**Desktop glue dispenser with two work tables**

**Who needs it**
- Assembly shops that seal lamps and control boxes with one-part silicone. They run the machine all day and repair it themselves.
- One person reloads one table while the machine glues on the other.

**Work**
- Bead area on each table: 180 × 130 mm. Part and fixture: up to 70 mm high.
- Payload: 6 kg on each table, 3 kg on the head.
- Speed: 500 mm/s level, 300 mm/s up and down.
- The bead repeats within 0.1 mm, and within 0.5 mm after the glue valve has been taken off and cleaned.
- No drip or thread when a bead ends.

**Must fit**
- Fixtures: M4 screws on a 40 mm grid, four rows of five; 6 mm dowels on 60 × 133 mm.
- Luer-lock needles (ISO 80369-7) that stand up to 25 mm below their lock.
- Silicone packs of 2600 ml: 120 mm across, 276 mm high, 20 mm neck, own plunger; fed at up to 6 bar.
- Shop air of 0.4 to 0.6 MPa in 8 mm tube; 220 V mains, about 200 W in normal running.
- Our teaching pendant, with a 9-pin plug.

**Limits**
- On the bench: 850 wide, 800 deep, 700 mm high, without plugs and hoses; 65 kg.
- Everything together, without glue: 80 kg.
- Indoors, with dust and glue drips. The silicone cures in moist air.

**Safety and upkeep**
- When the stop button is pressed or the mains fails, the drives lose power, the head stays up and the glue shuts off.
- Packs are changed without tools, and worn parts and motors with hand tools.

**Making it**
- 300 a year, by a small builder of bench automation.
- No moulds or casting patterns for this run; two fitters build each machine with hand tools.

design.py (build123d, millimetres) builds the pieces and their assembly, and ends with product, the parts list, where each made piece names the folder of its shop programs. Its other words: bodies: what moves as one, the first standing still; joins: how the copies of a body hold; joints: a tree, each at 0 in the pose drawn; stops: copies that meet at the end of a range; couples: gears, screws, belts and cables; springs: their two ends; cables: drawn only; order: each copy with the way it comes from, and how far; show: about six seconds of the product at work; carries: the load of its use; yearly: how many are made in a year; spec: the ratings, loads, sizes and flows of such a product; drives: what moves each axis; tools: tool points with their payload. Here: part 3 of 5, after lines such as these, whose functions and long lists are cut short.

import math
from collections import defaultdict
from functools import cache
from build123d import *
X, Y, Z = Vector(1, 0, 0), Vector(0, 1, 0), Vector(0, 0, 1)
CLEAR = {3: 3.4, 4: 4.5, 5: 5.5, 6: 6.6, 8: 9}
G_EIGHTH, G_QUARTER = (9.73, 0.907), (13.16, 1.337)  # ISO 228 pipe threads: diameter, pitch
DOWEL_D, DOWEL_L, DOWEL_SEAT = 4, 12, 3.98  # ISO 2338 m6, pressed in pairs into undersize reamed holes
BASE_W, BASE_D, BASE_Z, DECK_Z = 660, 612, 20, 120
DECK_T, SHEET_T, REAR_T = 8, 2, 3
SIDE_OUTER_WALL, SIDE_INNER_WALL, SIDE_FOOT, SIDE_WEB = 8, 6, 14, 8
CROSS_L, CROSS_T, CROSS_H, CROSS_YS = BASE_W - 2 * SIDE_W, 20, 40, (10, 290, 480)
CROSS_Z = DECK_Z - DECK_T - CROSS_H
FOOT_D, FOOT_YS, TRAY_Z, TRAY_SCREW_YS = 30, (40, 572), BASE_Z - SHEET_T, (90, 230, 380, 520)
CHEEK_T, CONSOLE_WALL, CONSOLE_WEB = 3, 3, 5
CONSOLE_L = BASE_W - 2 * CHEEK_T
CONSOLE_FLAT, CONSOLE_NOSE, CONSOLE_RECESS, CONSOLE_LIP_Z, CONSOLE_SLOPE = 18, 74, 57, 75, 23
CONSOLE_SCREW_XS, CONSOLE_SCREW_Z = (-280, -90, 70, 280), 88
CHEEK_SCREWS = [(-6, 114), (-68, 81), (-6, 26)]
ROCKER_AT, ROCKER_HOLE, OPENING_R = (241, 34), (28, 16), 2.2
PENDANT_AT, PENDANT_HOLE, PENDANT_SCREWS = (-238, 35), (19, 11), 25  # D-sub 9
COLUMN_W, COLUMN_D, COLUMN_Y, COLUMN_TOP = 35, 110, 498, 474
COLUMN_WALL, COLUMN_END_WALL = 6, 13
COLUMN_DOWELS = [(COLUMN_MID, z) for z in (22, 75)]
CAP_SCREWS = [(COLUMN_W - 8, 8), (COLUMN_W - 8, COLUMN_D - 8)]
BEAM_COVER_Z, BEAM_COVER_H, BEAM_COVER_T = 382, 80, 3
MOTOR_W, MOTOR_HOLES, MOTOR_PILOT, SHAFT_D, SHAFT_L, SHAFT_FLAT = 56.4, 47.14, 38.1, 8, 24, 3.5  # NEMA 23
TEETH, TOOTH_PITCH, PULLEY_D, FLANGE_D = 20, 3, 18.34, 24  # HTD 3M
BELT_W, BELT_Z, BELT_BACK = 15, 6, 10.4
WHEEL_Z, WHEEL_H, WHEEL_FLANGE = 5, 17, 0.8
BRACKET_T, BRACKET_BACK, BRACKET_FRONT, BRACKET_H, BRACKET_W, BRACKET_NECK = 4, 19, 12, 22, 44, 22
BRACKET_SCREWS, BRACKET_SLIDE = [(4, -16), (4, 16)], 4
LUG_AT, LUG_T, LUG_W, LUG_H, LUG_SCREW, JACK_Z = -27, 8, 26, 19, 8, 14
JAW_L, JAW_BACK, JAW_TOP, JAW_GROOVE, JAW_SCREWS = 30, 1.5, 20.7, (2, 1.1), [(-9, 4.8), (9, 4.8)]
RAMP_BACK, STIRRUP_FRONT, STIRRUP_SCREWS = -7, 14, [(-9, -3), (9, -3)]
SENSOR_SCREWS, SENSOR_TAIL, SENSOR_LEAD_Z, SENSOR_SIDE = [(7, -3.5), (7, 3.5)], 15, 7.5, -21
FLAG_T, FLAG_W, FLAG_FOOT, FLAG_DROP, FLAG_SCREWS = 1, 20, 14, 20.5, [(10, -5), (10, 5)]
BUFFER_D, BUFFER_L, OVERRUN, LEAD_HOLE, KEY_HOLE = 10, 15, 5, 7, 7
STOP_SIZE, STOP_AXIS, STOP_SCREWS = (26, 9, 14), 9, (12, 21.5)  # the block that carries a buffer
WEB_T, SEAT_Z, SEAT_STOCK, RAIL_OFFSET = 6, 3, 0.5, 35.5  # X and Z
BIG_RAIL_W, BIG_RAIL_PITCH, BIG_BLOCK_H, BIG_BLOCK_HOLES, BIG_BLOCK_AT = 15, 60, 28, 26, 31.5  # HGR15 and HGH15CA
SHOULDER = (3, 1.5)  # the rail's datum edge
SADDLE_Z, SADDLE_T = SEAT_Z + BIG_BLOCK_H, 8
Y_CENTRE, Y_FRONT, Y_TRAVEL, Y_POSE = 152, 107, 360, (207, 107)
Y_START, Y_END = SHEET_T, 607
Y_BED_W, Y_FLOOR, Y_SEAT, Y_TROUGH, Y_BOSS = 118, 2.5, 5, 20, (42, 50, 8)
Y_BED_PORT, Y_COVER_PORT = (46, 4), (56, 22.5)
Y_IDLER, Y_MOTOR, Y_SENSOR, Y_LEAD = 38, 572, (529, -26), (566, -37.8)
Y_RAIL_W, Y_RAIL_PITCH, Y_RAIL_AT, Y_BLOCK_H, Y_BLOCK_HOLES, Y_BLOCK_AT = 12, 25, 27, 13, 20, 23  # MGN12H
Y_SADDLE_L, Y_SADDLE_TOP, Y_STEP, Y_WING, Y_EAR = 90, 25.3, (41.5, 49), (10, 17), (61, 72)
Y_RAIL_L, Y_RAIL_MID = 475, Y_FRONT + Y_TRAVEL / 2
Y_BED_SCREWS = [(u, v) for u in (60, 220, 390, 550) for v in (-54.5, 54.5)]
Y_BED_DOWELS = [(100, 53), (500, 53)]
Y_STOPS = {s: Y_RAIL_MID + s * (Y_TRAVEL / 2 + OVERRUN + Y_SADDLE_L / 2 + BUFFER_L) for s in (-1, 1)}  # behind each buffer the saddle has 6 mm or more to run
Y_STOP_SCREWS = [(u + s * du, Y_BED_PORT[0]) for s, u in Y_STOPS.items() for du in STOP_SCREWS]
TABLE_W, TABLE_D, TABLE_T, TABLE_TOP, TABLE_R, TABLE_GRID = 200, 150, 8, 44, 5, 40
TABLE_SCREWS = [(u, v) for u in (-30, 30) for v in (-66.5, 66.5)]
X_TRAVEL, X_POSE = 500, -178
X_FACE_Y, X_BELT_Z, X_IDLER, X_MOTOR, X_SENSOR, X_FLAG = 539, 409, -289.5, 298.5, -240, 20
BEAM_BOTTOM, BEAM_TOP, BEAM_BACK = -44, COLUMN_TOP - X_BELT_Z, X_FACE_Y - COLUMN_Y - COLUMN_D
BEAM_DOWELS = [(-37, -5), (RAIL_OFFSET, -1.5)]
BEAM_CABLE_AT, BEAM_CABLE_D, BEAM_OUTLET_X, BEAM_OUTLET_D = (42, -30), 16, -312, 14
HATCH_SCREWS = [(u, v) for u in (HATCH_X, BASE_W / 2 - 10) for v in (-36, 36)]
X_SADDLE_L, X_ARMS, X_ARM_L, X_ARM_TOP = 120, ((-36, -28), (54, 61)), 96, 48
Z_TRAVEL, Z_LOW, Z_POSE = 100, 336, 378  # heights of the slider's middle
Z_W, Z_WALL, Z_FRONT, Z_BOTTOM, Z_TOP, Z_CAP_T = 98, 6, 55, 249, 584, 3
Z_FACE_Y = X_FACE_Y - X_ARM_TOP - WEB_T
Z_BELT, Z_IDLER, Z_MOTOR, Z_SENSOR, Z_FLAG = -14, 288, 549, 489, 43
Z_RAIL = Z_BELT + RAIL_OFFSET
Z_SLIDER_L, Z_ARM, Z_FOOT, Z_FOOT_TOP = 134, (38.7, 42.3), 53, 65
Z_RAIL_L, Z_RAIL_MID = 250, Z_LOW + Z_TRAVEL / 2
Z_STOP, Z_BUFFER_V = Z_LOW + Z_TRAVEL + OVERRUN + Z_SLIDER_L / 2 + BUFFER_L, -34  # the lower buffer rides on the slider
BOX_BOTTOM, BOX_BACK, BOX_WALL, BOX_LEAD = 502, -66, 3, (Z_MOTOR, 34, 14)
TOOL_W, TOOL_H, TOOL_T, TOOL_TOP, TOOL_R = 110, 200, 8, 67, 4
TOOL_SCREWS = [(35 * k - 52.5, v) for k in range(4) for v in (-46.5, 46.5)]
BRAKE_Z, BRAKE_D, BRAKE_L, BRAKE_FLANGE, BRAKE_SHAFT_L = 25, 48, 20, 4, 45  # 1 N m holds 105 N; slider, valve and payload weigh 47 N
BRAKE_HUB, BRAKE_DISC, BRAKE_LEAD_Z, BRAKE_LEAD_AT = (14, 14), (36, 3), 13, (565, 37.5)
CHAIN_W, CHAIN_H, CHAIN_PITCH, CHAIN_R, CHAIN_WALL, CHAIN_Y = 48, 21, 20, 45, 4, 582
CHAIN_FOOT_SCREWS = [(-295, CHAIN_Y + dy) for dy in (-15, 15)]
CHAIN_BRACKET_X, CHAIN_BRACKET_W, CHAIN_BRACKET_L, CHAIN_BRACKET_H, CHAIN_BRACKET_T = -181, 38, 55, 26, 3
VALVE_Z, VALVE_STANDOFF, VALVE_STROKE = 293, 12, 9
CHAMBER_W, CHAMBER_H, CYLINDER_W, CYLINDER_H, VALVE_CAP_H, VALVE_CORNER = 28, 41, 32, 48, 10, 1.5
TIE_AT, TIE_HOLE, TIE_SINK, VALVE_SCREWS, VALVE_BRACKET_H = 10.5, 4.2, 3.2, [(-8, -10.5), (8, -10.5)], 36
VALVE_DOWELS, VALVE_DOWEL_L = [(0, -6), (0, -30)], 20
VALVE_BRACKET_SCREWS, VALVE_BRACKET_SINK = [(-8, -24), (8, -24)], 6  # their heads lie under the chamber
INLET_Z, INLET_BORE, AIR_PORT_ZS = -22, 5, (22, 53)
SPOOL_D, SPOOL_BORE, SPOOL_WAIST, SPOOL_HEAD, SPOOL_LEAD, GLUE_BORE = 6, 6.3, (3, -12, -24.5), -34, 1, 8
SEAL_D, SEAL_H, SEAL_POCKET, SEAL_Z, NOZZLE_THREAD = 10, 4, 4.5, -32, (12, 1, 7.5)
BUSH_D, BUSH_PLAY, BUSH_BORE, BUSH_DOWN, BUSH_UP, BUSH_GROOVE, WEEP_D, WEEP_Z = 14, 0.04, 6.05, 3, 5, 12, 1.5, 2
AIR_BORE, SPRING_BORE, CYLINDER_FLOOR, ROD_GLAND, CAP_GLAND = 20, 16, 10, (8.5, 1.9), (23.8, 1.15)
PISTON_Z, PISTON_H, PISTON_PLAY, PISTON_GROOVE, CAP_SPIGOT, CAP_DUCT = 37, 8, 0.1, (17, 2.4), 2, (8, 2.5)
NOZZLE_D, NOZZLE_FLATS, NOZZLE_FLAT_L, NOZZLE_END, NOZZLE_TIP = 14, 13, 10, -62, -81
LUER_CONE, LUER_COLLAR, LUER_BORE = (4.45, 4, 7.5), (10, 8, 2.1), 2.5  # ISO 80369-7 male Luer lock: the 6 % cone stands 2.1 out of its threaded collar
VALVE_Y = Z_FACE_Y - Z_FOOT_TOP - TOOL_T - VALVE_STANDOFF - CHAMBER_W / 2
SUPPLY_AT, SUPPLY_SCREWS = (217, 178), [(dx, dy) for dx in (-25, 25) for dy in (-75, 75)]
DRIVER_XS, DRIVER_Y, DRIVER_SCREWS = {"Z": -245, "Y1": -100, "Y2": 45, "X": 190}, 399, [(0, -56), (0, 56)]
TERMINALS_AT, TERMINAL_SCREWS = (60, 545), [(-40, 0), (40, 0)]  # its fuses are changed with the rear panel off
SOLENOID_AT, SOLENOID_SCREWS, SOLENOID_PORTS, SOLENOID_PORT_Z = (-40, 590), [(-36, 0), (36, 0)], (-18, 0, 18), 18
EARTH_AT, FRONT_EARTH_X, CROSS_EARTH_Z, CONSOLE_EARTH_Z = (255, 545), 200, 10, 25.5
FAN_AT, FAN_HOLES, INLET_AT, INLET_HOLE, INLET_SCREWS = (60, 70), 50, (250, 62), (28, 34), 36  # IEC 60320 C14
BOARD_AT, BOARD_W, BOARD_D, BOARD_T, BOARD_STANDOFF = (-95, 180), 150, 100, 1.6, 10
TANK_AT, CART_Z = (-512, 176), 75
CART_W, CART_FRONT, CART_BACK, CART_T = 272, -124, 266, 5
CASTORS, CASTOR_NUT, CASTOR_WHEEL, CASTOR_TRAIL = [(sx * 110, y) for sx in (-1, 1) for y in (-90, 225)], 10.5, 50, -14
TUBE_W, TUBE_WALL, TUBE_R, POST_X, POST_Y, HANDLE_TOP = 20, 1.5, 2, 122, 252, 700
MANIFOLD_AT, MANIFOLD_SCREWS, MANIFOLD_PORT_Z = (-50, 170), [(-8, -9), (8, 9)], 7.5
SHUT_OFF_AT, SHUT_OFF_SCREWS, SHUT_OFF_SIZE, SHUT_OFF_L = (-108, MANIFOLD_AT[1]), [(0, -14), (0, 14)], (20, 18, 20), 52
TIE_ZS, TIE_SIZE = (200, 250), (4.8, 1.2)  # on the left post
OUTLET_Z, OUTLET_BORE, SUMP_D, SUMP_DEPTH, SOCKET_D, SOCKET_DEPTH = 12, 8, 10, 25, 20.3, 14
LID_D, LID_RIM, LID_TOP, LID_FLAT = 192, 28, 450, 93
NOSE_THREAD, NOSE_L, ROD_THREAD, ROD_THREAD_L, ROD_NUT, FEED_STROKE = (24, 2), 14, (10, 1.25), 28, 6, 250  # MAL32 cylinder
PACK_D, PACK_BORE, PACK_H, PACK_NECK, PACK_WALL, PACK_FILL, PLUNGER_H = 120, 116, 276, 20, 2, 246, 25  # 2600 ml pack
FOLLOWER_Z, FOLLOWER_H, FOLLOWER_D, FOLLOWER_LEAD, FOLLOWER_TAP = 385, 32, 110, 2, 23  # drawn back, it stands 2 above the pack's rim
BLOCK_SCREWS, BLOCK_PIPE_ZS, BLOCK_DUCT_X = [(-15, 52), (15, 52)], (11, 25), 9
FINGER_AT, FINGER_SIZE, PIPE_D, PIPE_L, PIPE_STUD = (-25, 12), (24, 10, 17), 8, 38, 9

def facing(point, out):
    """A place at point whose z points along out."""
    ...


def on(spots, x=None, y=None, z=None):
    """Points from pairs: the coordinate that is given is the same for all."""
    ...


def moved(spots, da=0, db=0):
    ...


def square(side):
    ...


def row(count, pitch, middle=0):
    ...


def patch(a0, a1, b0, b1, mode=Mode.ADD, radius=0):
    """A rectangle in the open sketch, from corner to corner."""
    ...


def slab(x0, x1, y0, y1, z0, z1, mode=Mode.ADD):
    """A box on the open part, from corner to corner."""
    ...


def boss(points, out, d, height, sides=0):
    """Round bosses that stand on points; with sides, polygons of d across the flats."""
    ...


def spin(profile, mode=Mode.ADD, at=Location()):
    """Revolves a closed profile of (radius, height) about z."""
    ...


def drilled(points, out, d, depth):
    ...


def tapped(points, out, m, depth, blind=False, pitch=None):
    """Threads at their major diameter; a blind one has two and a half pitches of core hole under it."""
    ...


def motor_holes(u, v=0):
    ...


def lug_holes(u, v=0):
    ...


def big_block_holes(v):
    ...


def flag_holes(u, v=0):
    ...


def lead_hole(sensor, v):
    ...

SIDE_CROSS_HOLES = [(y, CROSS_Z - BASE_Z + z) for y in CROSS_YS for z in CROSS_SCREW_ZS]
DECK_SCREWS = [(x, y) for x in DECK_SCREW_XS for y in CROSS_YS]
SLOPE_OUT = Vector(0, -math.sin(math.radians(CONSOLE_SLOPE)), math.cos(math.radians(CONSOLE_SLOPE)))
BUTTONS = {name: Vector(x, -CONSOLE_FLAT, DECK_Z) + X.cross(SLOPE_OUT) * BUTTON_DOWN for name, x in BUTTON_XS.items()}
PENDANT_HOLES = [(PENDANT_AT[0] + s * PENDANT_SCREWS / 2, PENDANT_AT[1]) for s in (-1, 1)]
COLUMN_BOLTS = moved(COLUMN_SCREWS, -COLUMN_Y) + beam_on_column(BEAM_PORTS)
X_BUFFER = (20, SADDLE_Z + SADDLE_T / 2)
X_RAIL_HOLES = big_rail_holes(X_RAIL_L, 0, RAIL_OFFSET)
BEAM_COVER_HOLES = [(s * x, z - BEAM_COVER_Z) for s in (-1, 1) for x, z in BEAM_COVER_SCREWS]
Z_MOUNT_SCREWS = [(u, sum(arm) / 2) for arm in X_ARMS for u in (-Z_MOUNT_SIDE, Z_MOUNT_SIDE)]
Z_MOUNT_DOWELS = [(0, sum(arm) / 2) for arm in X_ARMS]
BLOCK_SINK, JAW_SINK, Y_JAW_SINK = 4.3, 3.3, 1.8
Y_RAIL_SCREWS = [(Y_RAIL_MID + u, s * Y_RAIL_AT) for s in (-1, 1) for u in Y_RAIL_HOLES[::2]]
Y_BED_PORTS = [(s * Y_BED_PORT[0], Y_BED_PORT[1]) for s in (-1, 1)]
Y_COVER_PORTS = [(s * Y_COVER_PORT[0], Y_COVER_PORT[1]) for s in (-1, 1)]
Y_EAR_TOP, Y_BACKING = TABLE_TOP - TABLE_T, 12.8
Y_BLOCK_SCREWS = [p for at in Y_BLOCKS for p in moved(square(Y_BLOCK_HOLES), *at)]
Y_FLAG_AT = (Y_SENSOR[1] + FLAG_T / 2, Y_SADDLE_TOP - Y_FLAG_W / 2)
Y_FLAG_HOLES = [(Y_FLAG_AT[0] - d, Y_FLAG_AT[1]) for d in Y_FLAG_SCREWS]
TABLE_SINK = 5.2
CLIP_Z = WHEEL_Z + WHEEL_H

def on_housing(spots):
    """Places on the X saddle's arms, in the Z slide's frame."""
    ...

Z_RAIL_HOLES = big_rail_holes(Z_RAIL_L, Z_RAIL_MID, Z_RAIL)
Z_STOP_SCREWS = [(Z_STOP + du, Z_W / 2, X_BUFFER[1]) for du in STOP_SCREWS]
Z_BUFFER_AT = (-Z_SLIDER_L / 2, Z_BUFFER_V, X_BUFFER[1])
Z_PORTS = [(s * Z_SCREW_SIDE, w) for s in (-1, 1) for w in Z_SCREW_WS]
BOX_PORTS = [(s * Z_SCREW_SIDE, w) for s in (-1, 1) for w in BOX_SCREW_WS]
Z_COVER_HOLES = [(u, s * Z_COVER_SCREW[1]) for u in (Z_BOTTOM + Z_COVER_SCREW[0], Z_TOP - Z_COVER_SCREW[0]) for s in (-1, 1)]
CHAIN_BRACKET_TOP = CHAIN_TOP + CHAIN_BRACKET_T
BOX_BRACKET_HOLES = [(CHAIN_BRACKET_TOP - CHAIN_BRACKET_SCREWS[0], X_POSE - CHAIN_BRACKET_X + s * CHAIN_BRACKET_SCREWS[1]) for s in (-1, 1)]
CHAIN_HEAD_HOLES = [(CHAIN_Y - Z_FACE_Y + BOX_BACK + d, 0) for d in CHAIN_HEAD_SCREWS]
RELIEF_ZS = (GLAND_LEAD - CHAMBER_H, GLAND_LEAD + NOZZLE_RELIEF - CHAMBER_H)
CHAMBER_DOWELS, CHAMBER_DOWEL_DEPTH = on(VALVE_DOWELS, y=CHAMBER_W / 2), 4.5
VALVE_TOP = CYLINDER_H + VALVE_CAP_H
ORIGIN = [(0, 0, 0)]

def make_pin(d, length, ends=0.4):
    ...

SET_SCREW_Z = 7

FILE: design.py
def make_rocker():
    with BuildPart() as rocker:
        with BuildSketch(Plane.XZ):
            Polygon((-11, 2), (11, 2), (11, 7.5), (0, 4), (-11, 3), align=None)
        extrude(amount=7, both=True)
    return rocker.part


def make_pendant_socket():
    with BuildPart() as socket:
        slab(-15.4, 15.4, -6.3, 6.3, 0, 1)
        with BuildSketch():
            Trapezoid(17, 8, 80)
        extrude(amount=6)
        slab(-8.5, 8.5, -4.5, 4.5, -12, 0)
        drilled([(x, 1.4, 6) for x in row(4, 2.77)] + [(x, -1.4, 6) for x in row(5, 2.77)], Z, 1.1, 4)
        drilled([(s * PENDANT_SCREWS / 2, 0, 1) for s in (-1, 1)], Z, 3.2, 1)
    return socket.part


def make_mains_inlet():
    with BuildPart() as inlet:
        with BuildSketch():
            RectangleRounded(INLET_HOLE[0] - 0.6, INLET_HOLE[1] - 0.6, 2)
        extrude(amount=-42)
        slab(-22, 22, -19, 19, 0, 3)
        slab(-12, 12, -3, 13.5, -13, 3, Mode.SUBTRACT)
        slab(-11, 11, -14, -6, 3, 4)  # fuse drawer
        for x, y in ((-7, 3), (7, 3), (0, 7)):
            slab(x - 1, x + 1, y - 2, y + 2, -13, -1)
        drilled([(s * INLET_SCREWS / 2, 0, 3) for s in (-1, 1)], Z, CLEAR[3], 3)
    return inlet.part


def make_power_supply():
    with BuildPart() as supply:
        slab(-57.5, 57.5, -107.5, 107.5, 0, 30)
        slab(-56, 56, -107.5, -92, 8, 30, Mode.SUBTRACT)
        slab(-44, 44, -105, -92, 8, 22)
        drilled([(x, -99, 22) for x in row(9, 9.5)], Z, 6.5, 2)
        with Locations((0, 50, 30)), GridLocations(8, 0, 7, 1):
            Box(4, 50, 2, mode=Mode.SUBTRACT)
        tapped(on(SUPPLY_SCREWS, z=0), -Z, 4, 5)
    return supply.part


DRIVER_PLUG = (49, 15)


def make_stepper_driver():
    with BuildPart() as driver:
        slab(-37.7, 37.7, -59, 59, 0, 3.5)
        slab(-37.7, 37.7, -51, 51, 0, 34)
        with Locations((-18, 0, 34)), GridLocations(6, 0, 6, 1):
            Box(3.5, 102, 16, mode=Mode.SUBTRACT)
        slab(37.7, DRIVER_PLUG[0], -45, -15, 8, 22)
        slab(37.7, DRIVER_PLUG[0], 5, 40, 8, 22)
        drilled(on(DRIVER_SCREWS, z=3.5), Z, CLEAR[4], 3.5)
    return driver.part


def make_flanged(size, holes):
    """A relay, terminal block or valve on a base with two screw holes."""
    w, d, h = size
    reach_x, reach_y = (max(abs(p[k]) for p in holes) + 5 for k in (0, 1))
    with BuildPart() as unit:
        slab(-w / 2, w / 2, -d / 2, d / 2, 0, h)
        slab(-reach_x, reach_x, -reach_y, reach_y, 0, 3.5)
        drilled(on(holes, z=3.5), Z, CLEAR[4], 3.5)
    return unit.part


RELAY_SIZE, TERMINALS_SIZE, SOLENOID_SIZE, SOLENOID_REACH = (34, 32, 30), (68, 22, 18), (60, 28, 30), 32


def make_terminal_block():
    with BuildPart() as block:
        add(make_flanged(TERMINALS_SIZE, TERMINAL_SCREWS))
        drilled([(x, y, TERMINALS_SIZE[2]) for x in row(6, 11) for y in (-5, 5)], Z, 7, 2)
    return block.part


def make_solenoid_valve():
    with BuildPart() as valve:
        add(make_flanged(SOLENOID_SIZE, SOLENOID_SCREWS))
        slab(-11, 11, -SOLENOID_SIZE[1] / 2 - 30, -SOLENOID_SIZE[1] / 2, 4, 28)  # coil
        boss([(x, SOLENOID_SIZE[1] / 2, SOLENOID_PORT_Z) for x in SOLENOID_PORTS], Y, 13, SOLENOID_REACH - SOLENOID_SIZE[1] / 2)
        for x, tube in zip(SOLENOID_PORTS, (8, 4, 4)):
            drilled([(x, SOLENOID_REACH, SOLENOID_PORT_Z)], Y, tube, 2)
    return valve.part


def make_fan():
    with BuildPart() as fan:
        with BuildSketch():
            RectangleRounded(60, 60, 4)
            Circle(28.5, mode=Mode.SUBTRACT)
            Circle(13)
        extrude(amount=15)
        with PolarLocations(0, 7), Locations(Location((20.5, 0, 7.5), (35, 0, 0))):
            Box(17, 13, 1)
        tapped(on(square(FAN_HOLES), z=0), -Z, 4, 15)
    return fan.part


WASHER_T, TAG_T = 0.5, 0.8


def make_earth_tag():
    with BuildPart() as tag:
        with BuildSketch():
            Circle(4)
            patch(0, 16, -2, 2)
            Circle(2.15, mode=Mode.SUBTRACT)
        extrude(amount=TAG_T)
        slab(8, 16, -2, 2, 0, 4)
    return tag.part


# ---------------------------------------------------------------- bought air and glue parts

def make_lip_seal():
    """Its lips are drawn free, a little into the spool and the bore."""
    r, bore = SEAL_D / 2, SPOOL_D / 2
    with BuildPart() as seal:
        spin([(bore, 0), (r, 0), (r, 1.5), (r + 0.25, SEAL_H), (r - 0.5, SEAL_H), (r - 0.7, 1.5), (bore + 0.7, 1.5), (bore + 0.5, SEAL_H), (bore - 0.25, SEAL_H), (bore, 1.5)])
    return seal.part


def release_collar(mouth, out, d):
    """The last 3 mm of a push-in port, on the open part."""
    boss([mouth], -out, d - 3, 3)
    boss([mouth], -out, d - 0.5, 1.2)


def make_elbow(thread, stud, body, reach, spout, leg, bore, push_in=False):
    """An elbow whose stud points to -z and whose spout points to +x, reach above its seat."""
    with BuildPart() as elbow:
        boss(ORIGIN, -Z, thread, stud)
        boss(ORIGIN, Z, body, 3, 6)
        boss(ORIGIN, Z, body - 0.5, reach + body / 2)
        fillet(elbow.edges().group_by(Axis.Z)[-1], body / 5)
        boss([(0, 0, reach)], X, spout, leg - 3 * push_in)
        if push_in:
            release_collar((leg, 0, reach), X, spout)
        drilled([(0, 0, -stud)], -Z, bore, stud + reach + bore / 2)
        drilled([(leg, 0, reach)], X, bore * 0.9, leg)
    return elbow.part


AIR_ELBOW, GLUE_ELBOW = (G_EIGHTH[0], 6, 14, 14, 12, 20, 4), (G_EIGHTH[0], 6, 15, 18, 10, 26, 6)
HOSE_D, HOSE_END_L, HOSE_NIPPLE_L = 14, 18, 30


def make_hose_clip():
    with BuildPart() as clip:
        boss(ORIGIN, Z, HOSE_D + 2, 8)
        boss([(HOSE_D / 2 + 4, -8, 4)], Y, 7, 14)
        boss([(HOSE_D / 2 + 4, -8, 4)], -Y, 7, 4, 6)
        drilled([(0, 0, 8)], Z, HOSE_D, 8)
    return clip.part


def make_fitting(thread, stud, af, hexagon, profile, bore):
    """A straight fitting: a stud, a hexagon, and a turned body of (radius, height) on it."""
    with BuildPart() as fitting:
        spin([(0, -stud), (thread / 2, -stud), (thread / 2, 0), *profile, (0, profile[-1][1])])
        boss(ORIGIN, Z, af, hexagon, 6)
        drilled([(0, 0, -stud)], -Z, bore[0], stud + bore[1])
    return fitting.part


def make_luer_lock():
    """The needle's lugs screw into its collar, whose two-start thread is left plain"""
    (root, tip, cone), (collar, thread, proud), length = LUER_CONE, LUER_COLLAR, NOZZLE_END - NOZZLE_TIP
    return make_fitting(G_EIGHTH[0], 6, 11, 3, [(collar / 2, 0), (collar / 2, length - proud), (thread / 2, length - proud), (thread / 2, length - cone),
                                               (root / 2, length - cone), (tip / 2, length)], (LUER_BORE, length))


def make_air_pipe():
    with BuildPart() as pipe:
        spin([(1.75, -PIPE_STUD), (PIPE_D / 2 - 0.6, -PIPE_STUD), (PIPE_D / 2, 0.6 - PIPE_STUD), (PIPE_D / 2, PIPE_L), (1.75, PIPE_L)])
    return pipe.part


NIPPLE_H, REGULATOR_H, REGULATOR_AXIS = 37, 38, 24


def make_regulator_nipple():
    return make_fitting(G_QUARTER[0], 9, 15, 12, [(5.5, 0), (5.5, 22), (8, 22), (8, NIPPLE_H), (G_EIGHTH[0] / 2, NIPPLE_H), (G_EIGHTH[0] / 2, NIPPLE_H + 6)], (5, NIPPLE_H + 6))


def make_regulator():
    with BuildPart() as body:
        slab(-14, 16, -18, 18, 0, REGULATOR_H)
        chamfer(body.edges().filter_by(Axis.X), 4)
        for mouth, out in (((0, 0, 0), -Z), ((0, 0, REGULATOR_H), Z), ((0, -18, REGULATOR_AXIS), -Y)):
            tapped([mouth], out, G_EIGHTH[0], 7)
        drilled(ORIGIN, -Z, 5, REGULATOR_H)
        drilled([(0, -18, REGULATOR_AXIS)], -Y, 4, 18)
    return body.part


def make_regulator_knob():
    """The bonnet, its toothed panel ring and a smooth knob with a capped end."""
    with BuildPart() as knob:
        spin([(0, 0), (22, 0), (22, 9), (17, 14), (17, 17), (20, 17), (20, 23), (14, 23), (14, 27), (16, 27), (15, 63), (14, 64), (12.5, 64), (12.5, 63), (12, 63), (12, 64), (0, 64.5)])
        with Locations((0, 0, 20)), PolarLocations(20.5, 12):
            Cylinder(2.5, 6, mode=Mode.SUBTRACT)
    return knob.part


def make_gauge():
    return make_fitting(G_EIGHTH[0], 6, 11, 8, [(4, 0), (4, 9), (19, 9), (21, 11), (21, 24), (20, 24), (20, 27)], (2, 4))


def make_gauge_dial():
    with BuildPart() as dial:
        boss(ORIGIN, Z, 40, 1)
        with Locations((0, 0, 1)), PolarLocations(16, 11, -45, 270, endpoint=True):
            Box(4, 0.6, 0.6, mode=Mode.SUBTRACT)
        with BuildSketch(Plane.XY.offset(1)):  # the pointer, at nought
            with Locations(Rot(0, 0, 225)):
                Polygon((-5, -1), (13, -0.2), (13, 0.2), (-5, 1), align=None)
            Circle(2)
        extrude(amount=1)
    return dial.part


def make_gauge_glass():
    return make_pin(40, 2, 0.3)


def make_relief_valve():
    return make_fitting(G_QUARTER[0], 9, 14, 4, [(5, 0), (5, 6)], (5, 2))


def make_relief_cap():
    with BuildPart() as cap:
        spin([(0, 6), (7.5, 6), (7.5, 21), (5, 26), (0, 26)])
        with Locations((-6, 0, 24)):
            Torus(6, 0.7)
    return cap.part


def make_vent_cock():
    with BuildPart() as cock:
        add(make_fitting(G_QUARTER[0], 9, 15, 10, [(6, 0), (6, 14), (8, 16), (8, 34), (6, 36), (6, 44), (4, 46), (4, 74), (7, 76), (7, 98), (5, 100)], (5, 20)))
        slab(-2, 2, 7, 20, 19, 31)
    return cock.part


FEED_CAPS, FEED_D, FEED_PORT_ZS = (16, 294, 320), 40, (8.5, 308)


def make_feed_cylinder():
    with BuildPart() as tube:
        boss([(0, 0, FEED_CAPS[0])], Z, FEED_D, FEED_CAPS[1] - FEED_CAPS[0])
        drilled([(0, 0, FEED_CAPS[1])], Z, 32.1, FEED_CAPS[1])
    return tube.part


def make_feed_cylinder_nose():
    with BuildPart() as nose:
        boss(ORIGIN, Z, FEED_D - 1, FEED_CAPS[0])
        boss(ORIGIN, -Z, NOSE_THREAD[0], NOSE_L)
        drilled([(0, 0, FEED_CAPS[0])], Z, 12.06, 40)
        slab(-20, 20, 17, 20, 0, FEED_CAPS[0], Mode.SUBTRACT)
        tapped([(0, 17, FEED_PORT_ZS[0])], Y, G_EIGHTH[0], 7)
    return nose.part


def make_feed_cylinder_tail():
    with BuildPart() as tail:
        spin([(0, FEED_CAPS[1]), (19.5, FEED_CAPS[1]), (19.5, FEED_CAPS[2] - 3), (16, FEED_CAPS[2]), (12, FEED_CAPS[2]), (12, FEED_CAPS[2] + 21), (9, FEED_CAPS[2] + 24), (0, FEED_CAPS[2] + 24)])
        for side in (-1, 1):  # the pivot tang
            slab(side * 8, side * 12, -12, 12, FEED_CAPS[2], FEED_CAPS[2] + 24, Mode.SUBTRACT)
        drilled([(8, 0, FEED_CAPS[2] + 13)], X, 10, 16)
        slab(17, 20, -20, 20, FEED_CAPS[1], FEED_CAPS[2], Mode.SUBTRACT)
        tapped([(17, 0, FEED_PORT_ZS[1])], X, G_EIGHTH[0], 7)
    return tail.part


ROD_SHOULDER = FOLLOWER_Z + FOLLOWER_H + ROD_NUT - LID_TOP


def make_feed_rod():
    with BuildPart() as rod:
        spin([(0, ROD_SHOULDER - ROD_THREAD_L), (ROD_THREAD[0] / 2, ROD_SHOULDER - ROD_THREAD_L), (ROD_THREAD[0] / 2, ROD_SHOULDER), (6, ROD_SHOULDER),
              (6, FEED_CAPS[0] + FEED_STROKE), (16, FEED_CAPS[0] + FEED_STROKE), (16, FEED_CAPS[1]), (0, FEED_CAPS[1])])
    return rod.part


HAND_VALVE = (27, 18, 38)
SILENCERS = [(HAND_VALVE[0], 0, z) for z in (9.5, -18.5)]


def make_hand_valve():
    """It hangs on two pipes by its push-in ports; its origin lies between them."""
    w, d, h = HAND_VALVE
    ports = [(0, 0, z - sum(BLOCK_PIPE_ZS) / 2) for z in BLOCK_PIPE_ZS]
    with BuildPart() as valve:
        slab(0, w, -d / 2, d / 2, 14 - h, 14)
        boss(ports, -X, 12.5, 6)
        for _, _, z in ports:
            release_collar((-9, 0, z), -X, 12.5)
        drilled([(-9, 0, z) for _, _, z in ports], -X, 8, 9)
        tapped(SILENCERS, X, 5, 5)
        tapped([(w, 0, -4.5)], X, G_EIGHTH[0], 7)
        drilled([(6, -d / 2, -6), (21, -d / 2, 2), (21, -d / 2, -14)], -Y, 3.3, d)
    return valve.part


def make_hand_valve_knob():
    w, d, _ = HAND_VALVE
    with BuildPart() as knob:
        slab(0, w, -d / 2, d / 2, 14, 24)
        spin([(0, 24), (7, 24), (7, 29), (3.5, 29), (3.5, 39), (9, 42), (9, 46), (0, 47)], at=Pos(w / 2))
    return knob.part


def make_air_manifold():
    """A reducing cross."""
    with BuildPart() as cross:
        slab(-13, 13, -13, 13, 0, 15)
        for out, tube in ((X, 6), (Y, 8), (-X, 8), (-Y, 6)):
            boss([Z * MANIFOLD_PORT_Z], out, 9.6, 24)
            drilled([out * 24 + Z * MANIFOLD_PORT_Z], out, tube, 2)
        drilled(on(MANIFOLD_SCREWS, z=15), Z, CLEAR[4], 15)
    return cross.part


def make_shut_off_valve():
    """The shop's air comes in at its left, by an 8 mm tube. Turned off, it lets the air out of everything behind it."""
    with BuildPart() as valve:
        add(make_flanged(SHUT_OFF_SIZE, SHUT_OFF_SCREWS))
        for out in (X, -X):
            mouth = out * SHUT_OFF_L / 2 + Z * MANIFOLD_PORT_Z
            boss([Z * MANIFOLD_PORT_Z], out, 14, SHUT_OFF_L / 2 - 3)
            release_collar(mouth, out, 14)
            drilled([mouth], out, 8, 2)
    return valve.part


def make_shut_off_knob():
    with BuildPart() as knob:
        boss(ORIGIN, Z, SHUT_OFF_SIZE[1], 5)
        with BuildSketch():
            SlotOverall(26, 5)
        extrude(amount=16)
    return knob.part


def make_cable_tie():
    """Round the post, and the hose and tubes in front of it."""
    width, t = TIE_SIZE
    with BuildPart() as tie:
        with BuildSketch():
            patch(-TUBE_W / 2 - t, TUBE_W / 2 + t, -TUBE_W / 2 - HOSE_D - t, TUBE_W / 2 + t, radius=TUBE_R + t)
            patch(-3, 3, TUBE_W / 2, TUBE_W / 2 + 6)  # its head
            patch(-TUBE_W / 2, TUBE_W / 2, -TUBE_W / 2 - HOSE_D, TUBE_W / 2, Mode.SUBTRACT, TUBE_R)
        extrude(amount=width / 2, both=True)
    return tie.part


def make_silicone_pack():
    """Drawn without its silicone"""
    r, bore, neck = PACK_D / 2, PACK_BORE / 2, PACK_NECK / 2
    with BuildPart() as pack:
        spin([(neck - 3, 1 - SOCKET_DEPTH), (neck - 0.5, 1 - SOCKET_DEPTH), (neck, 2 - SOCKET_DEPTH), (neck, 0), (r, 0), (r, PACK_H), (bore + 0.5, PACK_H), (bore, PACK_H - 2),
              (bore, PACK_WALL), (neck - 3, PACK_WALL)])
    return pack.part

def make_pack_plunger():
    """It comes in the pack, set on the silicone with the air drawn off; the follower bears on its ribs."""
    r = PACK_BORE / 2 - 0.03
    with BuildPart() as plunger:
        boss(ORIGIN, Z, 2 * r, PACK_WALL)
        for rib in (r, 0.8 * r, 0.4 * r):
            spin([(rib - 1.5, 0), (rib, 0), (rib, PLUNGER_H), (rib - 1.5, PLUNGER_H)])
    return plunger.part


CASTOR_TOP = CART_Z - CART_T - CASTOR_NUT


def make_castor_stem():
    with BuildPart() as stem:
        boss([(0, 0, CASTOR_TOP - 3)], Z, 34, 3)
        boss([(0, 0, CASTOR_TOP)], Z, 8, CASTOR_NUT - 0.5)
        boss([(0, 0, CASTOR_TOP - 3)], -Z, 10, 4)
    return stem.part


def make_castor_fork(pedal=False):
    axle = CASTOR_WHEEL / 2
    with BuildPart() as fork:
        boss([(0, 0, CASTOR_TOP - 8)], Z, 36, 4.95)
        with BuildSketch(Plane.YZ):
            Polygon((13, CASTOR_TOP - 7), (-13, CASTOR_TOP - 7), (CASTOR_TRAIL - 7, axle), (CASTOR_TRAIL - 4, axle - 7), (CASTOR_TRAIL + 6, axle - 7), align=None)
        extrude(amount=12.5, both=True)
        slab(-10.2, 10.2, -50, 50, 0, CASTOR_TOP - 8, Mode.SUBTRACT)
        boss([(-14.5, CASTOR_TRAIL, axle)], X, 6, 29)
        if pedal:  # it locks wheel and swivel
            slab(-9, 9, CASTOR_TRAIL - 40, -12, CASTOR_TOP - 7.5, CASTOR_TOP - 5.5)
        drilled([(0, 0, CASTOR_TOP - 3)], Z, 10.06, 4.05)
    return fork.part


def make_castor_wheel():
    with BuildPart() as wheel:
        Cylinder(CASTOR_WHEEL / 2, 20)
        fillet(wheel.edges().filter_by(GeomType.CIRCLE), 4)
        Hole(3.1)
    return wheel.part


# ---------------------------------------------------------------- where each copy stands, and the order in which it is fitted

PLACES, BODIES, JOINS, JOINTS, COUPLES, STOPS, DRIVES = defaultdict(list), defaultdict(list, frame=[]), [], [], [], [], []
WORLD = Location()


def frame(origin, x_dir, z_dir):
    return Plane(origin, x_dir, z_dir).location


def point(place, *p):
    return list((place * Pos(*p)).position)


def way(place, direction):
    return [round(c, 6) for c in (place * Pos(direction)).position - place.position]


def fit(piece, body, *places):
    """Stands copies of a piece on a body, and gives their names."""
    names = [f"{piece}-{len(PLACES[piece]) + k + 1}" for k in range(len(places))]
    PLACES[piece] += places
    BODIES[body] += names
    return names


def put(names, direction=Z, travel=80, place=WORLD):
    return {"put": names, "from": way(place, direction), "travel": travel}


def group(name, steps, direction=Z, travel=80, place=WORLD):
    return [{"group": name, "steps": steps}, put(["@" + name], direction, travel, place)]


def screws(piece, body, place, points, out, travel=None):
    """Screws whose heads bear at points of place, driven in from out."""
    return put(fit(piece, body, *[place * facing(p, out) for p in points]), out, travel or int(piece.rpartition("x")[2]) + 12, place)


def join(names, other, how):
    JOINS.extend([name, other, how] for name in names)
    return names


def dowels(body, place, points, out, proud, seat):
    """Dowels pressed into seat, which stand proud of points."""
    return put(join(fit("Dowel", body, *[place * facing(p, out) * Pos(0, 0, proud - DOWEL_L) for p in points]), seat, "press"), out, 20, place)


def belt_drive(axis, fixed, moving, place, idler_at, motor_at, face, kind, plug_turn):
    """Motor, pulley, idler and belt of one slide. Gives the steps for the motor alone, and those for the rest."""
    rotor, wheel, at, braked = f"{axis} motor", f"{axis} idler", place * Pos(idler_at), kind == "Lift"
    motor = fit(f"{kind} motor", fixed, place * Pos(motor_at, 0, face) * Rot(0, 0, plug_turn)) + fit(f"{kind} rotor", rotor, place * Pos(motor_at, 0, face))
    hang = [put(motor, -Z, 100, place), screws("Brake pillar" if braked else "Screw M4x10", fixed, place, on(motor_holes(motor_at), z=0 if face else Y_SEAT), Z, 22)]
    pulley, idler = fit("Pulley", rotor, place * Pos(motor_at, 0, WHEEL_Z)), fit("Idler", wheel, at * Pos(0, 0, WHEEL_Z))
    bracket = fit("Idler bracket", fixed, at * Pos(-BRACKET_BACK))
    pin = join(fit("Idler pin", fixed, at), bracket[0], "press")
    belt = fit({"X": "X belt", "Z": "Z belt"}.get(axis, "Y belt"), fixed, at)
    # The set screw bears on the shaft's flat, with threadlocker. The endless belt is laid over both wheels while the tensioner is still loose.
    # The jack screw takes a spanner from the open side.
    rest = [put(pulley, Z, 40, place), screws("Set screw M3x4", rotor, place, [(motor_at + SHAFT_FLAT + 4, 0, WHEEL_Z + SET_SCREW_Z)], X, 10),
            *group(f"{axis} tensioner", [{"put": bracket}, put(pin, -Z, 30, place), put(fit("Idler hub", fixed, at * Pos(0, 0, WHEEL_Z)) + idler, Z, 30, place),
                                         put(join(fit("E-clip", fixed, at * Pos(0, 0, CLIP_Z) * Rot(0, 0, 180)), pin[0], "snap"), X, 20, place)], Z, 60, place),
            {"put": belt, "in_place": "wound"}, screws("Button screw M4x10", fixed, at, on(BRACKET_SCREWS, z=BRACKET_T), Z),
            put(fit("Tension lug", fixed, at * Pos(LUG_AT)), Z, 60, place), screws("Screw M4x25", fixed, at, on(lug_holes(0), z=LUG_H), Z),
            screws("Hex screw M4x16", fixed, at, [(LUG_AT - LUG_T / 2, 0, JACK_Z)], -X)]
    if braked:
        seat = place * Pos(motor_at, 0, BRAKE_Z)
        rest += [put(fit("Brake", fixed, seat) + fit("Brake disc", rotor, seat), Z, 40, place), screws("Button screw M4x10", fixed, seat, on(square(MOTOR_HOLES), z=BRAKE_FLANGE), Z)]
    JOINTS.extend({"name": name, "type": "hinge", "on": fixed, "moves": name, "at": point(place, u, 0, BELT_Z + BELT_W / 2), "axis": way(place, Z)} for name, u in ((rotor, motor_at), (wheel, idler_at)))
    jaw = f"Belt jaw-{len(PLACES['Pulley'])}"
    COUPLES.append({"follows": rotor, "drive": axis, "ratio": -360 / (TEETH * TOOTH_PITCH), "between": [pulley[0], jaw], "belt": belt[0]})
    COUPLES.append({"follows": wheel, "drive": rotor, "between": [idler[0], pulley[0]], "belt": belt[0]})
    pull = (2.0 if kind == "Long" else 1.2) * 2000 * math.pi / (TEETH * TOOTH_PITCH)  # at holding torque; the rating is what 24 V leave of it at top speed
    DRIVES.append({"joint": axis, "by": motor, "rated": {"X": 65, "Y": 70, "Z": 75}[axis[0]], "peak": int(pull), "speed": 300 if axis == "Z" else 500, "brake": braked})
    return hang, rest


def slide(axis, fixed, moving, place, low, travel, pairs):
    """A slide's range runs from buffer to buffer; the controller keeps 5 mm clear of each."""
    ends = [low - OVERRUN, low + travel + OVERRUN]
    JOINTS.append({"name": axis, "type": "slide", "on": fixed, "moves": moving, "at": point(place, 0, 0, 0), "axis": way(place, X), "range": ends})
    STOPS.extend({"joint": axis, "at": end, "between": pair} for end, pair in zip(ends, pairs))


def stop_block(name, body, place):
    """A block with its buffer. Gives the steps that set it down, and the buffer's name."""
    block, buffer = fit("Stop block", body, place), fit("Buffer", body, place * facing((0, 0, STOP_AXIS), -X))
    return [{"group": name, "steps": [{"put": block}, put(buffer, -X, 20, place)]}, put(["@" + name], Z, 30, place)], buffer[0]


def earthed(place, screw=False):
    """A toothed washer that bites the bare metal, and a ring terminal on it, under a stud's nut or a screw of their own."""
    steps = [put(fit("Toothed washer", "frame", place), Z, 20, place), put(fit("Earth tag", "frame", place * Pos(0, 0, WASHER_T)), Z, 20, place)]
    return steps + [put(fit("Button screw M4x8" if screw else "Nut M4", "frame", place * Pos(0, 0, WASHER_T + TAG_T)), Z, 20, place)]


def grommet(piece, body, place, at, out, wall):
    return put(join(fit(piece, body, place * facing(at, out)), wall, "snap"), out, 20, place)


def home_sensor(body, place):
    return [put(fit("Home sensor", body, place), Z, 60, place), screws("Screw M3x6", body, place, on(SENSOR_SCREWS, z=2.5), Z)]


def big_saddle(axis, piece, body, place, v, flag_at):
    """The X saddle or Z slider with its stirrup, jaw and flag, onto its two blocks. The jaw hangs slack on its screws until the belt is in."""
    saddle, top = fit(piece, body, place), SADDLE_Z + SADDLE_T
    steps = [{"put": saddle}, put(fit("Flag", body, place * frame((flag_at, v + SENSOR_SIDE - FLAG_T / 2, SADDLE_Z), Y, -Z)), -Z, 30, place),
             screws("Button screw M3x6", body, place, on(flag_holes(flag_at, v), z=SADDLE_Z - FLAG_T), -Z),
             put(fit("Belt stirrup", body, place * Pos(0, v)), -Z, 30, place), screws("Screw M3x12", body, place, on(moved(STIRRUP_SCREWS, 0, v), z=top - JAW_SINK), Z),
             put(fit("Belt jaw", body, place * Pos(0, v)), -Z, 30, place), screws("Screw M3x25", body, place, on(moved(JAW_SCREWS, 0, v), z=top - JAW_SINK), Z)]
    return [*group(f"{axis} saddle", steps, Z, 80, place), screws("Screw M4x8", body, place, on(big_block_holes(v + RAIL_OFFSET), z=top - BLOCK_SINK), Z)]


def big_blocks(body, place, v, end):
    """Two blocks, slid on from the end that lies so far along the rail."""
    side = math.copysign(1, end)
    return [put(fit("Large block", body, place * Pos(u, v, SEAT_Z)), side * X, abs(end - u) + 35, place) for u in (-side * BIG_BLOCK_AT, side * BIG_BLOCK_AT)]


BIG_RAIL_H, BIG_RAIL_SINK, Y_RAIL_H, Y_RAIL_SINK = 15, 5.3, 8, 4.5
PANEL_FACE = {name: facing(at, SLOPE_OUT) for name, at in BUTTONS.items()}
ROCKER_PLACE, PENDANT_PLACE = (frame((x, -CONSOLE_RECESS, z), X, -Y) for x, z in (ROCKER_AT, PENDANT_AT))


def base_steps():
    console = fit("Console", "frame", WORLD)
    steps = [{"put": console}, *earthed(frame((FRONT_EARTH_X, 0, CONSOLE_EARTH_Z), X, Y), screw=True)]
    for name, place in PANEL_FACE.items():
        if name == "stop":
            unit = fit("Stop switch", "frame", place) + fit("Stop head", "frame", place)
        elif "start" in name:
            unit = fit("Start button", "frame", place) + fit("Light ring", "frame", place * Pos(0, 0, 1))
        else:
            unit = fit("Push button", "frame", place)
        steps += [put(unit, SLOPE_OUT, 50), {"put": fit("Panel nut", "frame", place * Pos(0, 0, -CONSOLE_WALL - 3)), "path": [list(SLOPE_OUT * -42), [0, 0, -10], [0, 60, 0]]}]
    steps += [put(join(fit("Rocker switch", "frame", ROCKER_PLACE), console[0], "snap") + fit("Rocker", "frame", ROCKER_PLACE), -Y, 50),
              put(fit("Pendant socket", "frame", PENDANT_PLACE), -Y, 40), screws("Button screw M3x6", "frame", WORLD, on(PENDANT_HOLES, y=-CONSOLE_RECESS - 1), -Y)]
    for side, x in ((-1, -BASE_W / 2), (1, CONSOLE_L / 2)):
        steps += [put(fit("Console cheek", "frame", frame((x, 0, 0), Y, X)), side * X, 20), screws("Button screw M3x10", "frame", WORLD, on(CHEEK_SCREWS, x=side * BASE_W / 2), side * X)]
    bars = fit("Cross member", "frame", *[Pos(0, y, CROSS_Z) for y in CROSS_YS])
    steps += [put(bars[:1], Y, 30), screws("Screw M5x25", "frame", WORLD, [(x, CROSS_T, CONSOLE_SCREW_Z) for x in CONSOLE_SCREW_XS], Y),
              *earthed(frame((FRONT_EARTH_X, CROSS_T, CROSS_Z + CROSS_EARTH_Z), X, Y), screw=True)]
    for side, piece in ((-1, "Left side member"), (1, "Right side member")):
        steps += [put(fit(piece, "frame", Pos(side * BASE_W / 2, 0, BASE_Z)), side * X, 40)] + [put(bars[1:], X, 40)] * (side < 0)
        steps += [screws("Screw M6x16", "frame", WORLD, on(moved(SIDE_CROSS_HOLES, 0, BASE_Z), x=side * (CROSS_L / 2 + SIDE_INNER_WALL)), side * X, 50)]
    # The tray goes under the light, open frame, and is wired to the console from above before the deck shuts it in.
    return steps + tray_steps() + [put(fit("Deck", "frame", Pos(0, 0, DECK_Z - DECK_T)), Z, 30), screws("Countersunk screw M5x20", "frame", WORLD, on(DECK_SCREWS, z=DECK_Z), Z)]


Y_FRAMES = {axis: frame((side * Y_CENTRE, 0, DECK_Z), Y, Z) for axis, side in (("Y1", -1), ("Y2", 1))}


def y_steps(axis, pose):
    place, table = Y_FRAMES[axis], f"{axis} table"
    here = place * Pos(pose)
    bed = fit("Y bed", "frame", place)
    hang, drive = belt_drive(axis, "frame", table, place, Y_IDLER, Y_MOTOR, 0, "Long", 180)
    steps = [{"put": bed}, grommet("Bed grommet", "frame", place, (*Y_LEAD, Y_SEAT + SHOULDER[1]), Z, bed[0]), *hang, put(fit("Y rail", "frame", *[place * Pos(Y_RAIL_MID, s * Y_RAIL_AT, Y_SEAT) for s in (-1, 1)]), Z, 20),
             screws("Screw M3x8", "frame", place, on(Y_RAIL_SCREWS, z=Y_SEAT + Y_RAIL_H - Y_RAIL_SINK), Z)]
    steps += [put(fit("Small block", table, *[here * Pos(u, s * Y_RAIL_AT, Y_SEAT) for s in (-1, 1)]), -X, pose + 60, place) for u in (Y_BLOCK_AT, -Y_BLOCK_AT)]
    saddle, pairs = fit("Y saddle", table, here), []
    for s, u in Y_STOPS.items():
        setting, buffer = stop_block(f"{axis} {'rear' if s > 0 else 'front'} stop", "frame", place * frame((u, Y_BED_PORT[0], Y_BOSS[2]), s * X, Z))
        steps += setting
        pairs += [[saddle[0], buffer]]
    steps += [screws("Countersunk screw M4x16", "frame", place, on(Y_STOP_SCREWS, z=0), -Z)]
    slide(axis, "frame", table, here * Pos(0, Y_RAIL_AT, Y_SEAT + Y_RAIL_H), Y_FRONT - pose, Y_TRAVEL, pairs)
    carried = [{"put": saddle}, put(fit("Belt jaw", table, here), -Z, 30), screws("Button screw M3x10", table, here, on(JAW_SCREWS, z=Y_SADDLE_TOP - Y_JAW_SINK), Z),
               put(fit("Y flag", table, here * frame((Y_SADDLE_L / 2, *Y_FLAG_AT), -Y, X)), X, 20, place),
               screws("Button screw M3x6", table, here, on(Y_FLAG_HOLES, x=Y_SADDLE_L / 2 + FLAG_T), X)]
    steps = [dowels("frame", place, on(Y_BED_DOWELS, z=0), Z, Y_SEAT, "Deck-1"), *group(f"{axis} bed", steps, Z, 100),
             screws("Button screw M4x12", "frame", place, on(Y_BED_SCREWS, z=Y_SEAT), Z), *drive, *home_sensor("frame", place * Pos(*Y_SENSOR, Y_SEAT)),
             *group(f"{axis} saddle", carried, Z, 50), screws("Screw M3x6", table, here, on(Y_BLOCK_SCREWS, z=Y_SADDLE_TOP - BLOCK_SINK), Z),
             put(fit("Y cover", "frame", place), Z, 40)]
    for u, head, out in ((0, 0, -X), (Y_END, Y_END + SHEET_T, X)):
        steps += [put(fit("Y end plate", "frame", place * frame((u, 0, 0), Y, X)), Z, 40), screws("Button screw M3x8", "frame", place, on(Y_BED_PORTS + Y_COVER_PORTS, x=head), out)]
    return steps + [put(fit("Table", table, here * Pos(0, 0, Y_EAR_TOP)), Z, 30), screws("Screw M5x12", table, here, on(TABLE_SCREWS, z=TABLE_TOP - TABLE_SINK), Z)]


X_FRAME, Z_FRAME = frame((0, X_FACE_Y, X_BELT_Z), X, -Y), frame((X_POSE, Z_FACE_Y, 0), Z, -Y)


def gantry_steps():
    here, beam = X_FRAME * Pos(X_POSE), fit("Beam", "frame", X_FRAME)
    hang, drive = belt_drive("X", "frame", "X carriage", X_FRAME, X_IDLER, X_MOTOR, -WEB_T, "Short", 90)
    built = [{"put": beam}, grommet("Web grommet", "frame", X_FRAME, (*lead_hole(X_SENSOR, 0), 0), Z, beam[0]),
             grommet("Beam grommet", "frame", X_FRAME, (BEAM_OUTLET_X, BEAM_TOP, BEAM_CABLE_AT[1]), Y, beam[0]), *hang, put(fit("X rail", "frame", X_FRAME * Pos(0, RAIL_OFFSET, SEAT_Z)), -Y, 50),
             screws("Screw M4x16", "frame", X_FRAME, on(X_RAIL_HOLES, z=SEAT_Z + BIG_RAIL_H - BIG_RAIL_SINK), Z), *big_blocks("X carriage", here, RAIL_OFFSET, BASE_W / 2 - X_POSE), *drive,
             *home_sensor("frame", X_FRAME * Pos(X_SENSOR, SENSOR_SIDE)), *big_saddle("X", "X saddle", "X carriage", here, 0, X_FLAG),
             *[dowels("frame", X_FRAME, on(BEAM_DOWELS, x=s * BASE_W / 2), s * X, 5, beam[0]) for s in (-1, 1)]]
    steps, buffers = [], []
    for side, name in ((-1, "Left"), (1, "Right")):
        x = side * BASE_W / 2
        column = fit(f"{name} column", "frame", Pos(x, COLUMN_Y, BASE_Z))
        buffers += fit("Buffer", "frame", X_FRAME * facing((x, *X_BUFFER), -side * X))
        steps += [dowels("frame", Pos(0, 0, BASE_Z), on(COLUMN_DOWELS, x=x), side * X, 5, f"{name} side member-1"),
                  *group(f"{name} column", [{"put": column}, put(buffers[-1:], -side * X, 20)], side * X, 40)]
        steps += group("beam", built, X, 40) * (side < 0)
        steps += [screws("Screw M6x14", "frame", Pos(0, COLUMN_Y, BASE_Z), on(COLUMN_BOLTS, x=x + side * COLUMN_WALL), side * X, 50)]
    slide("X", "frame", "X carriage", here * Pos(0, RAIL_OFFSET, SEAT_Z + BIG_RAIL_H), -X_TRAVEL / 2 - X_POSE, X_TRAVEL, [["X saddle-1", buffer] for buffer in buffers])
    caps = [Pos(BASE_W / 2, COLUMN_Y, COLUMN_TOP), Pos(-BASE_W / 2, COLUMN_Y + COLUMN_D, COLUMN_TOP) * Rot(0, 0, 180)]
    cover = frame((0, COLUMN_Y, BEAM_COVER_Z), X, -Y)
    return steps + [put(fit("Column cap", "frame", *caps), Z, 20), *[screws("Button screw M3x8", "frame", cap, on(CAP_SCREWS, z=SHEET_T), Z) for cap in caps],
                    put(fit("Beam cover", "frame", cover), -Y, 30), screws("Button screw M4x10", "frame", cover, on(BEAM_COVER_HOLES, z=BEAM_COVER_T), Z),
                    put(fit("Motor hatch", "frame", X_FRAME * Pos(0, 0, BEAM_BACK - SHEET_T)), Y, 20), screws("Button screw M4x6", "frame", X_FRAME, on(HATCH_SCREWS, z=BEAM_BACK - SHEET_T), -Z),
                    dowels("X carriage", here, on(Z_MOUNT_DOWELS, z=X_ARM_TOP), Z, 5, "X saddle-1")]


Z_HERE = Z_FRAME * Pos(Z_POSE)


def z_steps():
    body, place, belt = "X carriage", Z_FRAME, Z_FRAME * Pos(0, Z_BELT)
    hang, drive = belt_drive("Z", body, "Z slider", belt, Z_IDLER, Z_MOTOR, -WEB_T, "Lift", 0)
    built = [{"put": fit("Z housing", body, place)}, *[grommet("Web grommet", body, place, (*at, 0), Z, "Z housing-1") for at in (lead_hole(Z_SENSOR, Z_BELT), BRAKE_LEAD_AT)], *hang,
             put(fit("Z rail", body, place * Pos(Z_RAIL_MID, Z_RAIL, SEAT_Z)), -Y, 70),
             screws("Screw M4x16", body, place, on(Z_RAIL_HOLES, z=SEAT_Z + BIG_RAIL_H - BIG_RAIL_SINK), Z), *drive, *home_sensor(body, belt * Pos(Z_SENSOR, SENSOR_SIDE))]
    upper_stop, upper = stop_block("Z stop", body, place * frame((Z_STOP, Z_W / 2 - Z_WALL, X_BUFFER[1]), X, -Y))
    upper_stop[1].update(put(upper_stop[1]["put"], Z, 40, place))
    lower = fit("Buffer", "Z slider", Z_HERE * facing(Z_BUFFER_AT, -X))
    slide("Z", body, "Z slider", Z_HERE * Pos(0, Z_RAIL, SEAT_Z + BIG_RAIL_H), Z_LOW - Z_POSE, Z_TRAVEL, [[lower[0], "Z bottom cap-1"], ["Z slider-1", upper]])
    floor = place * frame((BOX_BOTTOM - SHEET_T, 0, 0), Y, X)
    bracket = frame((CHAIN_BRACKET_X, Z_FACE_Y - BOX_BACK, CHAIN_BRACKET_TOP), Y, -Z)
    box = [{"put": fit("Motor box", body, place)}, grommet("Box grommet", body, place, (*BOX_LEAD[:2], BOX_BACK), -Z, "Motor box-1"),
           put(fit("Motor box floor", body, floor), -Z, 20), screws("Button screw M3x8", body, floor, on(BOX_PORTS, z=0), -Z),
           put(fit("Chain bracket", body, bracket), Y, 20), screws("Button screw M3x6", body, place, on(BOX_BRACKET_HOLES, z=BOX_BACK - CHAIN_BRACKET_T), -Z)]
    steps = [*group("Z housing", built, -Y, 80), screws("Screw M4x16", body, place, on(on_housing(Z_MOUNT_SCREWS), z=0), Z, 70), *big_blocks("Z slider", Z_HERE, Z_RAIL, Z_BOTTOM - Z_POSE),
             *big_saddle("Z", "Z slider", "Z slider", Z_HERE, Z_BELT, Z_FLAG), put(lower, -X, 20, place), *upper_stop, screws("Countersunk screw M4x16", body, place, Z_STOP_SCREWS, Y),
             *group("motor box", box, Y, 80)]
    for piece, u, out, ports in (("Z top cap", Z_TOP, X, Z_PORTS + BOX_PORTS), ("Z bottom cap", Z_BOTTOM, -X, Z_PORTS)):
        steps += [put(fit(piece, body, place * frame((u, 0, 0), Y * -out.X, -out)), out, 20, place), screws("Button screw M3x10", body, place, on(ports, x=u + out.X * Z_CAP_T), out)]
    return steps + [put(fit("Z cover", body, place), -Y, 30), screws("Button screw M3x8", body, place, on(Z_COVER_HOLES, z=Z_FRONT), Z),
                    put(fit("Tool plate", "Z slider", Z_HERE * Pos(0, 0, Z_FOOT_TOP)), -Y, 20), screws("Screw M4x12", "Z slider", Z_HERE, on(TOOL_SCREWS, z=Z_FOOT_TOP + TOOL_T - BLOCK_SINK), Z),
                    put(fit("Cable chain", "frame", Pos(0, CHAIN_Y, 0)) + fit("Chain head", body, Pos(0, CHAIN_Y, 0)), Y, 70), screws("Button screw M4x8", "frame", WORLD, on(CHAIN_FOOT_SCREWS, z=COLUMN_TOP + 2.5), Z),
                    screws("Countersunk screw M3x10", body, bracket, on(CHAIN_HEAD_HOLES, z=0), -Z)]


VALVE = Pos(X_POSE, VALVE_Y, VALVE_Z)
GLUE_SPOUT = Vector(0, -math.sin(math.radians(25)), math.cos(math.radians(25)))
GLUE_ELBOW_PLACE = VALVE * frame((CHAMBER_W / 2, 0, INLET_Z), GLUE_SPOUT, X)
AIR_FITTINGS, AIR_FITTING_L = [VALVE * facing((CYLINDER_W / 2, 0, z), X) for z in AIR_PORT_ZS], 14


def valve_steps():
    body, on_barb = "Z slider", GLUE_ELBOW_PLACE * frame((GLUE_ELBOW[5] - HOSE_END_L, 0, GLUE_ELBOW[3]), Z, X)
    chamber, piston = fit("Glue chamber", body, VALVE), fit("Valve piston", "spool", VALVE)
    # Threadlocker seals and locks the piston on the spool.
    spool = [{"put": piston}, {"put": fit("Piston O-ring", "spool", VALVE * Pos(0, 0, PISTON_Z + PISTON_H / 2)), "in_place": "opened"}, put(fit("Valve spool", "spool", VALVE), -Z, 20)]
    steps = [{"put": chamber}, put(fit("Lip seal", body, VALVE * Pos(0, 0, -BUSH_DOWN) * Rot(180, 0, 0)), Z, 20), put(fit("Lip seal", body, VALVE * Pos(0, 0, SEAL_Z)), -Z, 20),
             *group("nozzle", [{"put": fit("Nozzle", body, VALVE)}, {"put": fit("Nozzle O-ring", body, VALVE * Pos(0, 0, sum(RELIEF_ZS) / 2)), "in_place": "opened"}], -Z, 20),
             put(fit("Luer lock", body, VALVE * facing((0, 0, NOZZLE_END), -Z)), -Z, 20), put(fit("Seal bush", body, VALVE), Z, 20),
             put(fit("Rod O-ring", body, VALVE * Pos(0, 0, BUSH_UP + ROD_GLAND[1] / 2)), Z, 20), put(fit("Valve cylinder", body, VALVE), Z, 20),
             put(fit("Valve spring", body, VALVE * Pos(0, 0, CYLINDER_FLOOR)), Z, 50), *group("spool", spool, Z, 100),
             put(fit("Cap O-ring", body, VALVE * Pos(0, 0, CYLINDER_H - CAP_GLAND[1] / 2)), Z, 20), put(fit("Valve cap", body, VALVE), Z, 20),
             screws("Screw M3x60", body, VALVE, on(square(2 * TIE_AT), z=VALVE_TOP - TIE_SINK), Z),
             *group("stroke screw", [{"put": fit("Stroke screw", body, VALVE)}, put(fit("Sealing nut", body, VALVE * Pos(0, 0, VALVE_TOP)), -Z, 30)], Z, 30),
             put(fit("Air fitting", body, *AIR_FITTINGS) + fit("Glue elbow", body, GLUE_ELBOW_PLACE), X, 20),
             put(join(fit("Hose end", body, on_barb), "Glue elbow-1", "press"), GLUE_SPOUT, 30),  # pushed over a barb whose ridges are left off
             put(join(fit("Hose clip", body, on_barb * Pos(0, 0, 1)), "Hose end-1", "clamp"), GLUE_SPOUT, 30)]
    JOINTS.append({"name": "valve", "type": "slide", "on": body, "moves": "spool", "at": point(VALVE, 0, 0, 0), "axis": [0, 0, -1], "range": [0, VALVE_STROKE]})
    STOPS.extend([{"joint": "valve", "at": 0, "between": ["Valve spool-1", "Stroke screw-1"]}, {"joint": "valve", "at": VALVE_STROKE, "between": ["Valve piston-1", "Valve cylinder-1"]}])
    area = math.pi * AIR_BORE ** 2 / 4
    DRIVES.append({"joint": "valve", "by": ["Valve cylinder-1", "Valve piston-1"], "rated": int(0.4 * area), "peak": int(0.6 * area), "speed": 100, "brake": False})
    bracket = fit("Valve bracket", body, VALVE * Pos(0, CHAMBER_W / 2))
    pins = fit("Long dowel", body, *[VALVE * facing(p, Y) * Pos(0, 0, (VALVE_STANDOFF - VALVE_DOWEL_L) / 2) for p in CHAMBER_DOWELS])
    return [*group("valve bracket", [{"put": bracket}, put(join(pins, bracket[0], "press"), -Y, 25)], -Y, 20),
            screws("Screw M3x12", body, VALVE, on(VALVE_BRACKET_SCREWS, y=CHAMBER_W / 2 + VALVE_BRACKET_SINK), -Y), *group("valve", steps, -Y, 30),
            screws("Screw M3x50", body, VALVE, on(VALVE_SCREWS, y=-CHAMBER_W / 2), -Y)]


REAR = frame((0, BASE_D + REAR_T, 0), X, -Y)
BOARD_Z = TRAY_Z + BOARD_STANDOFF
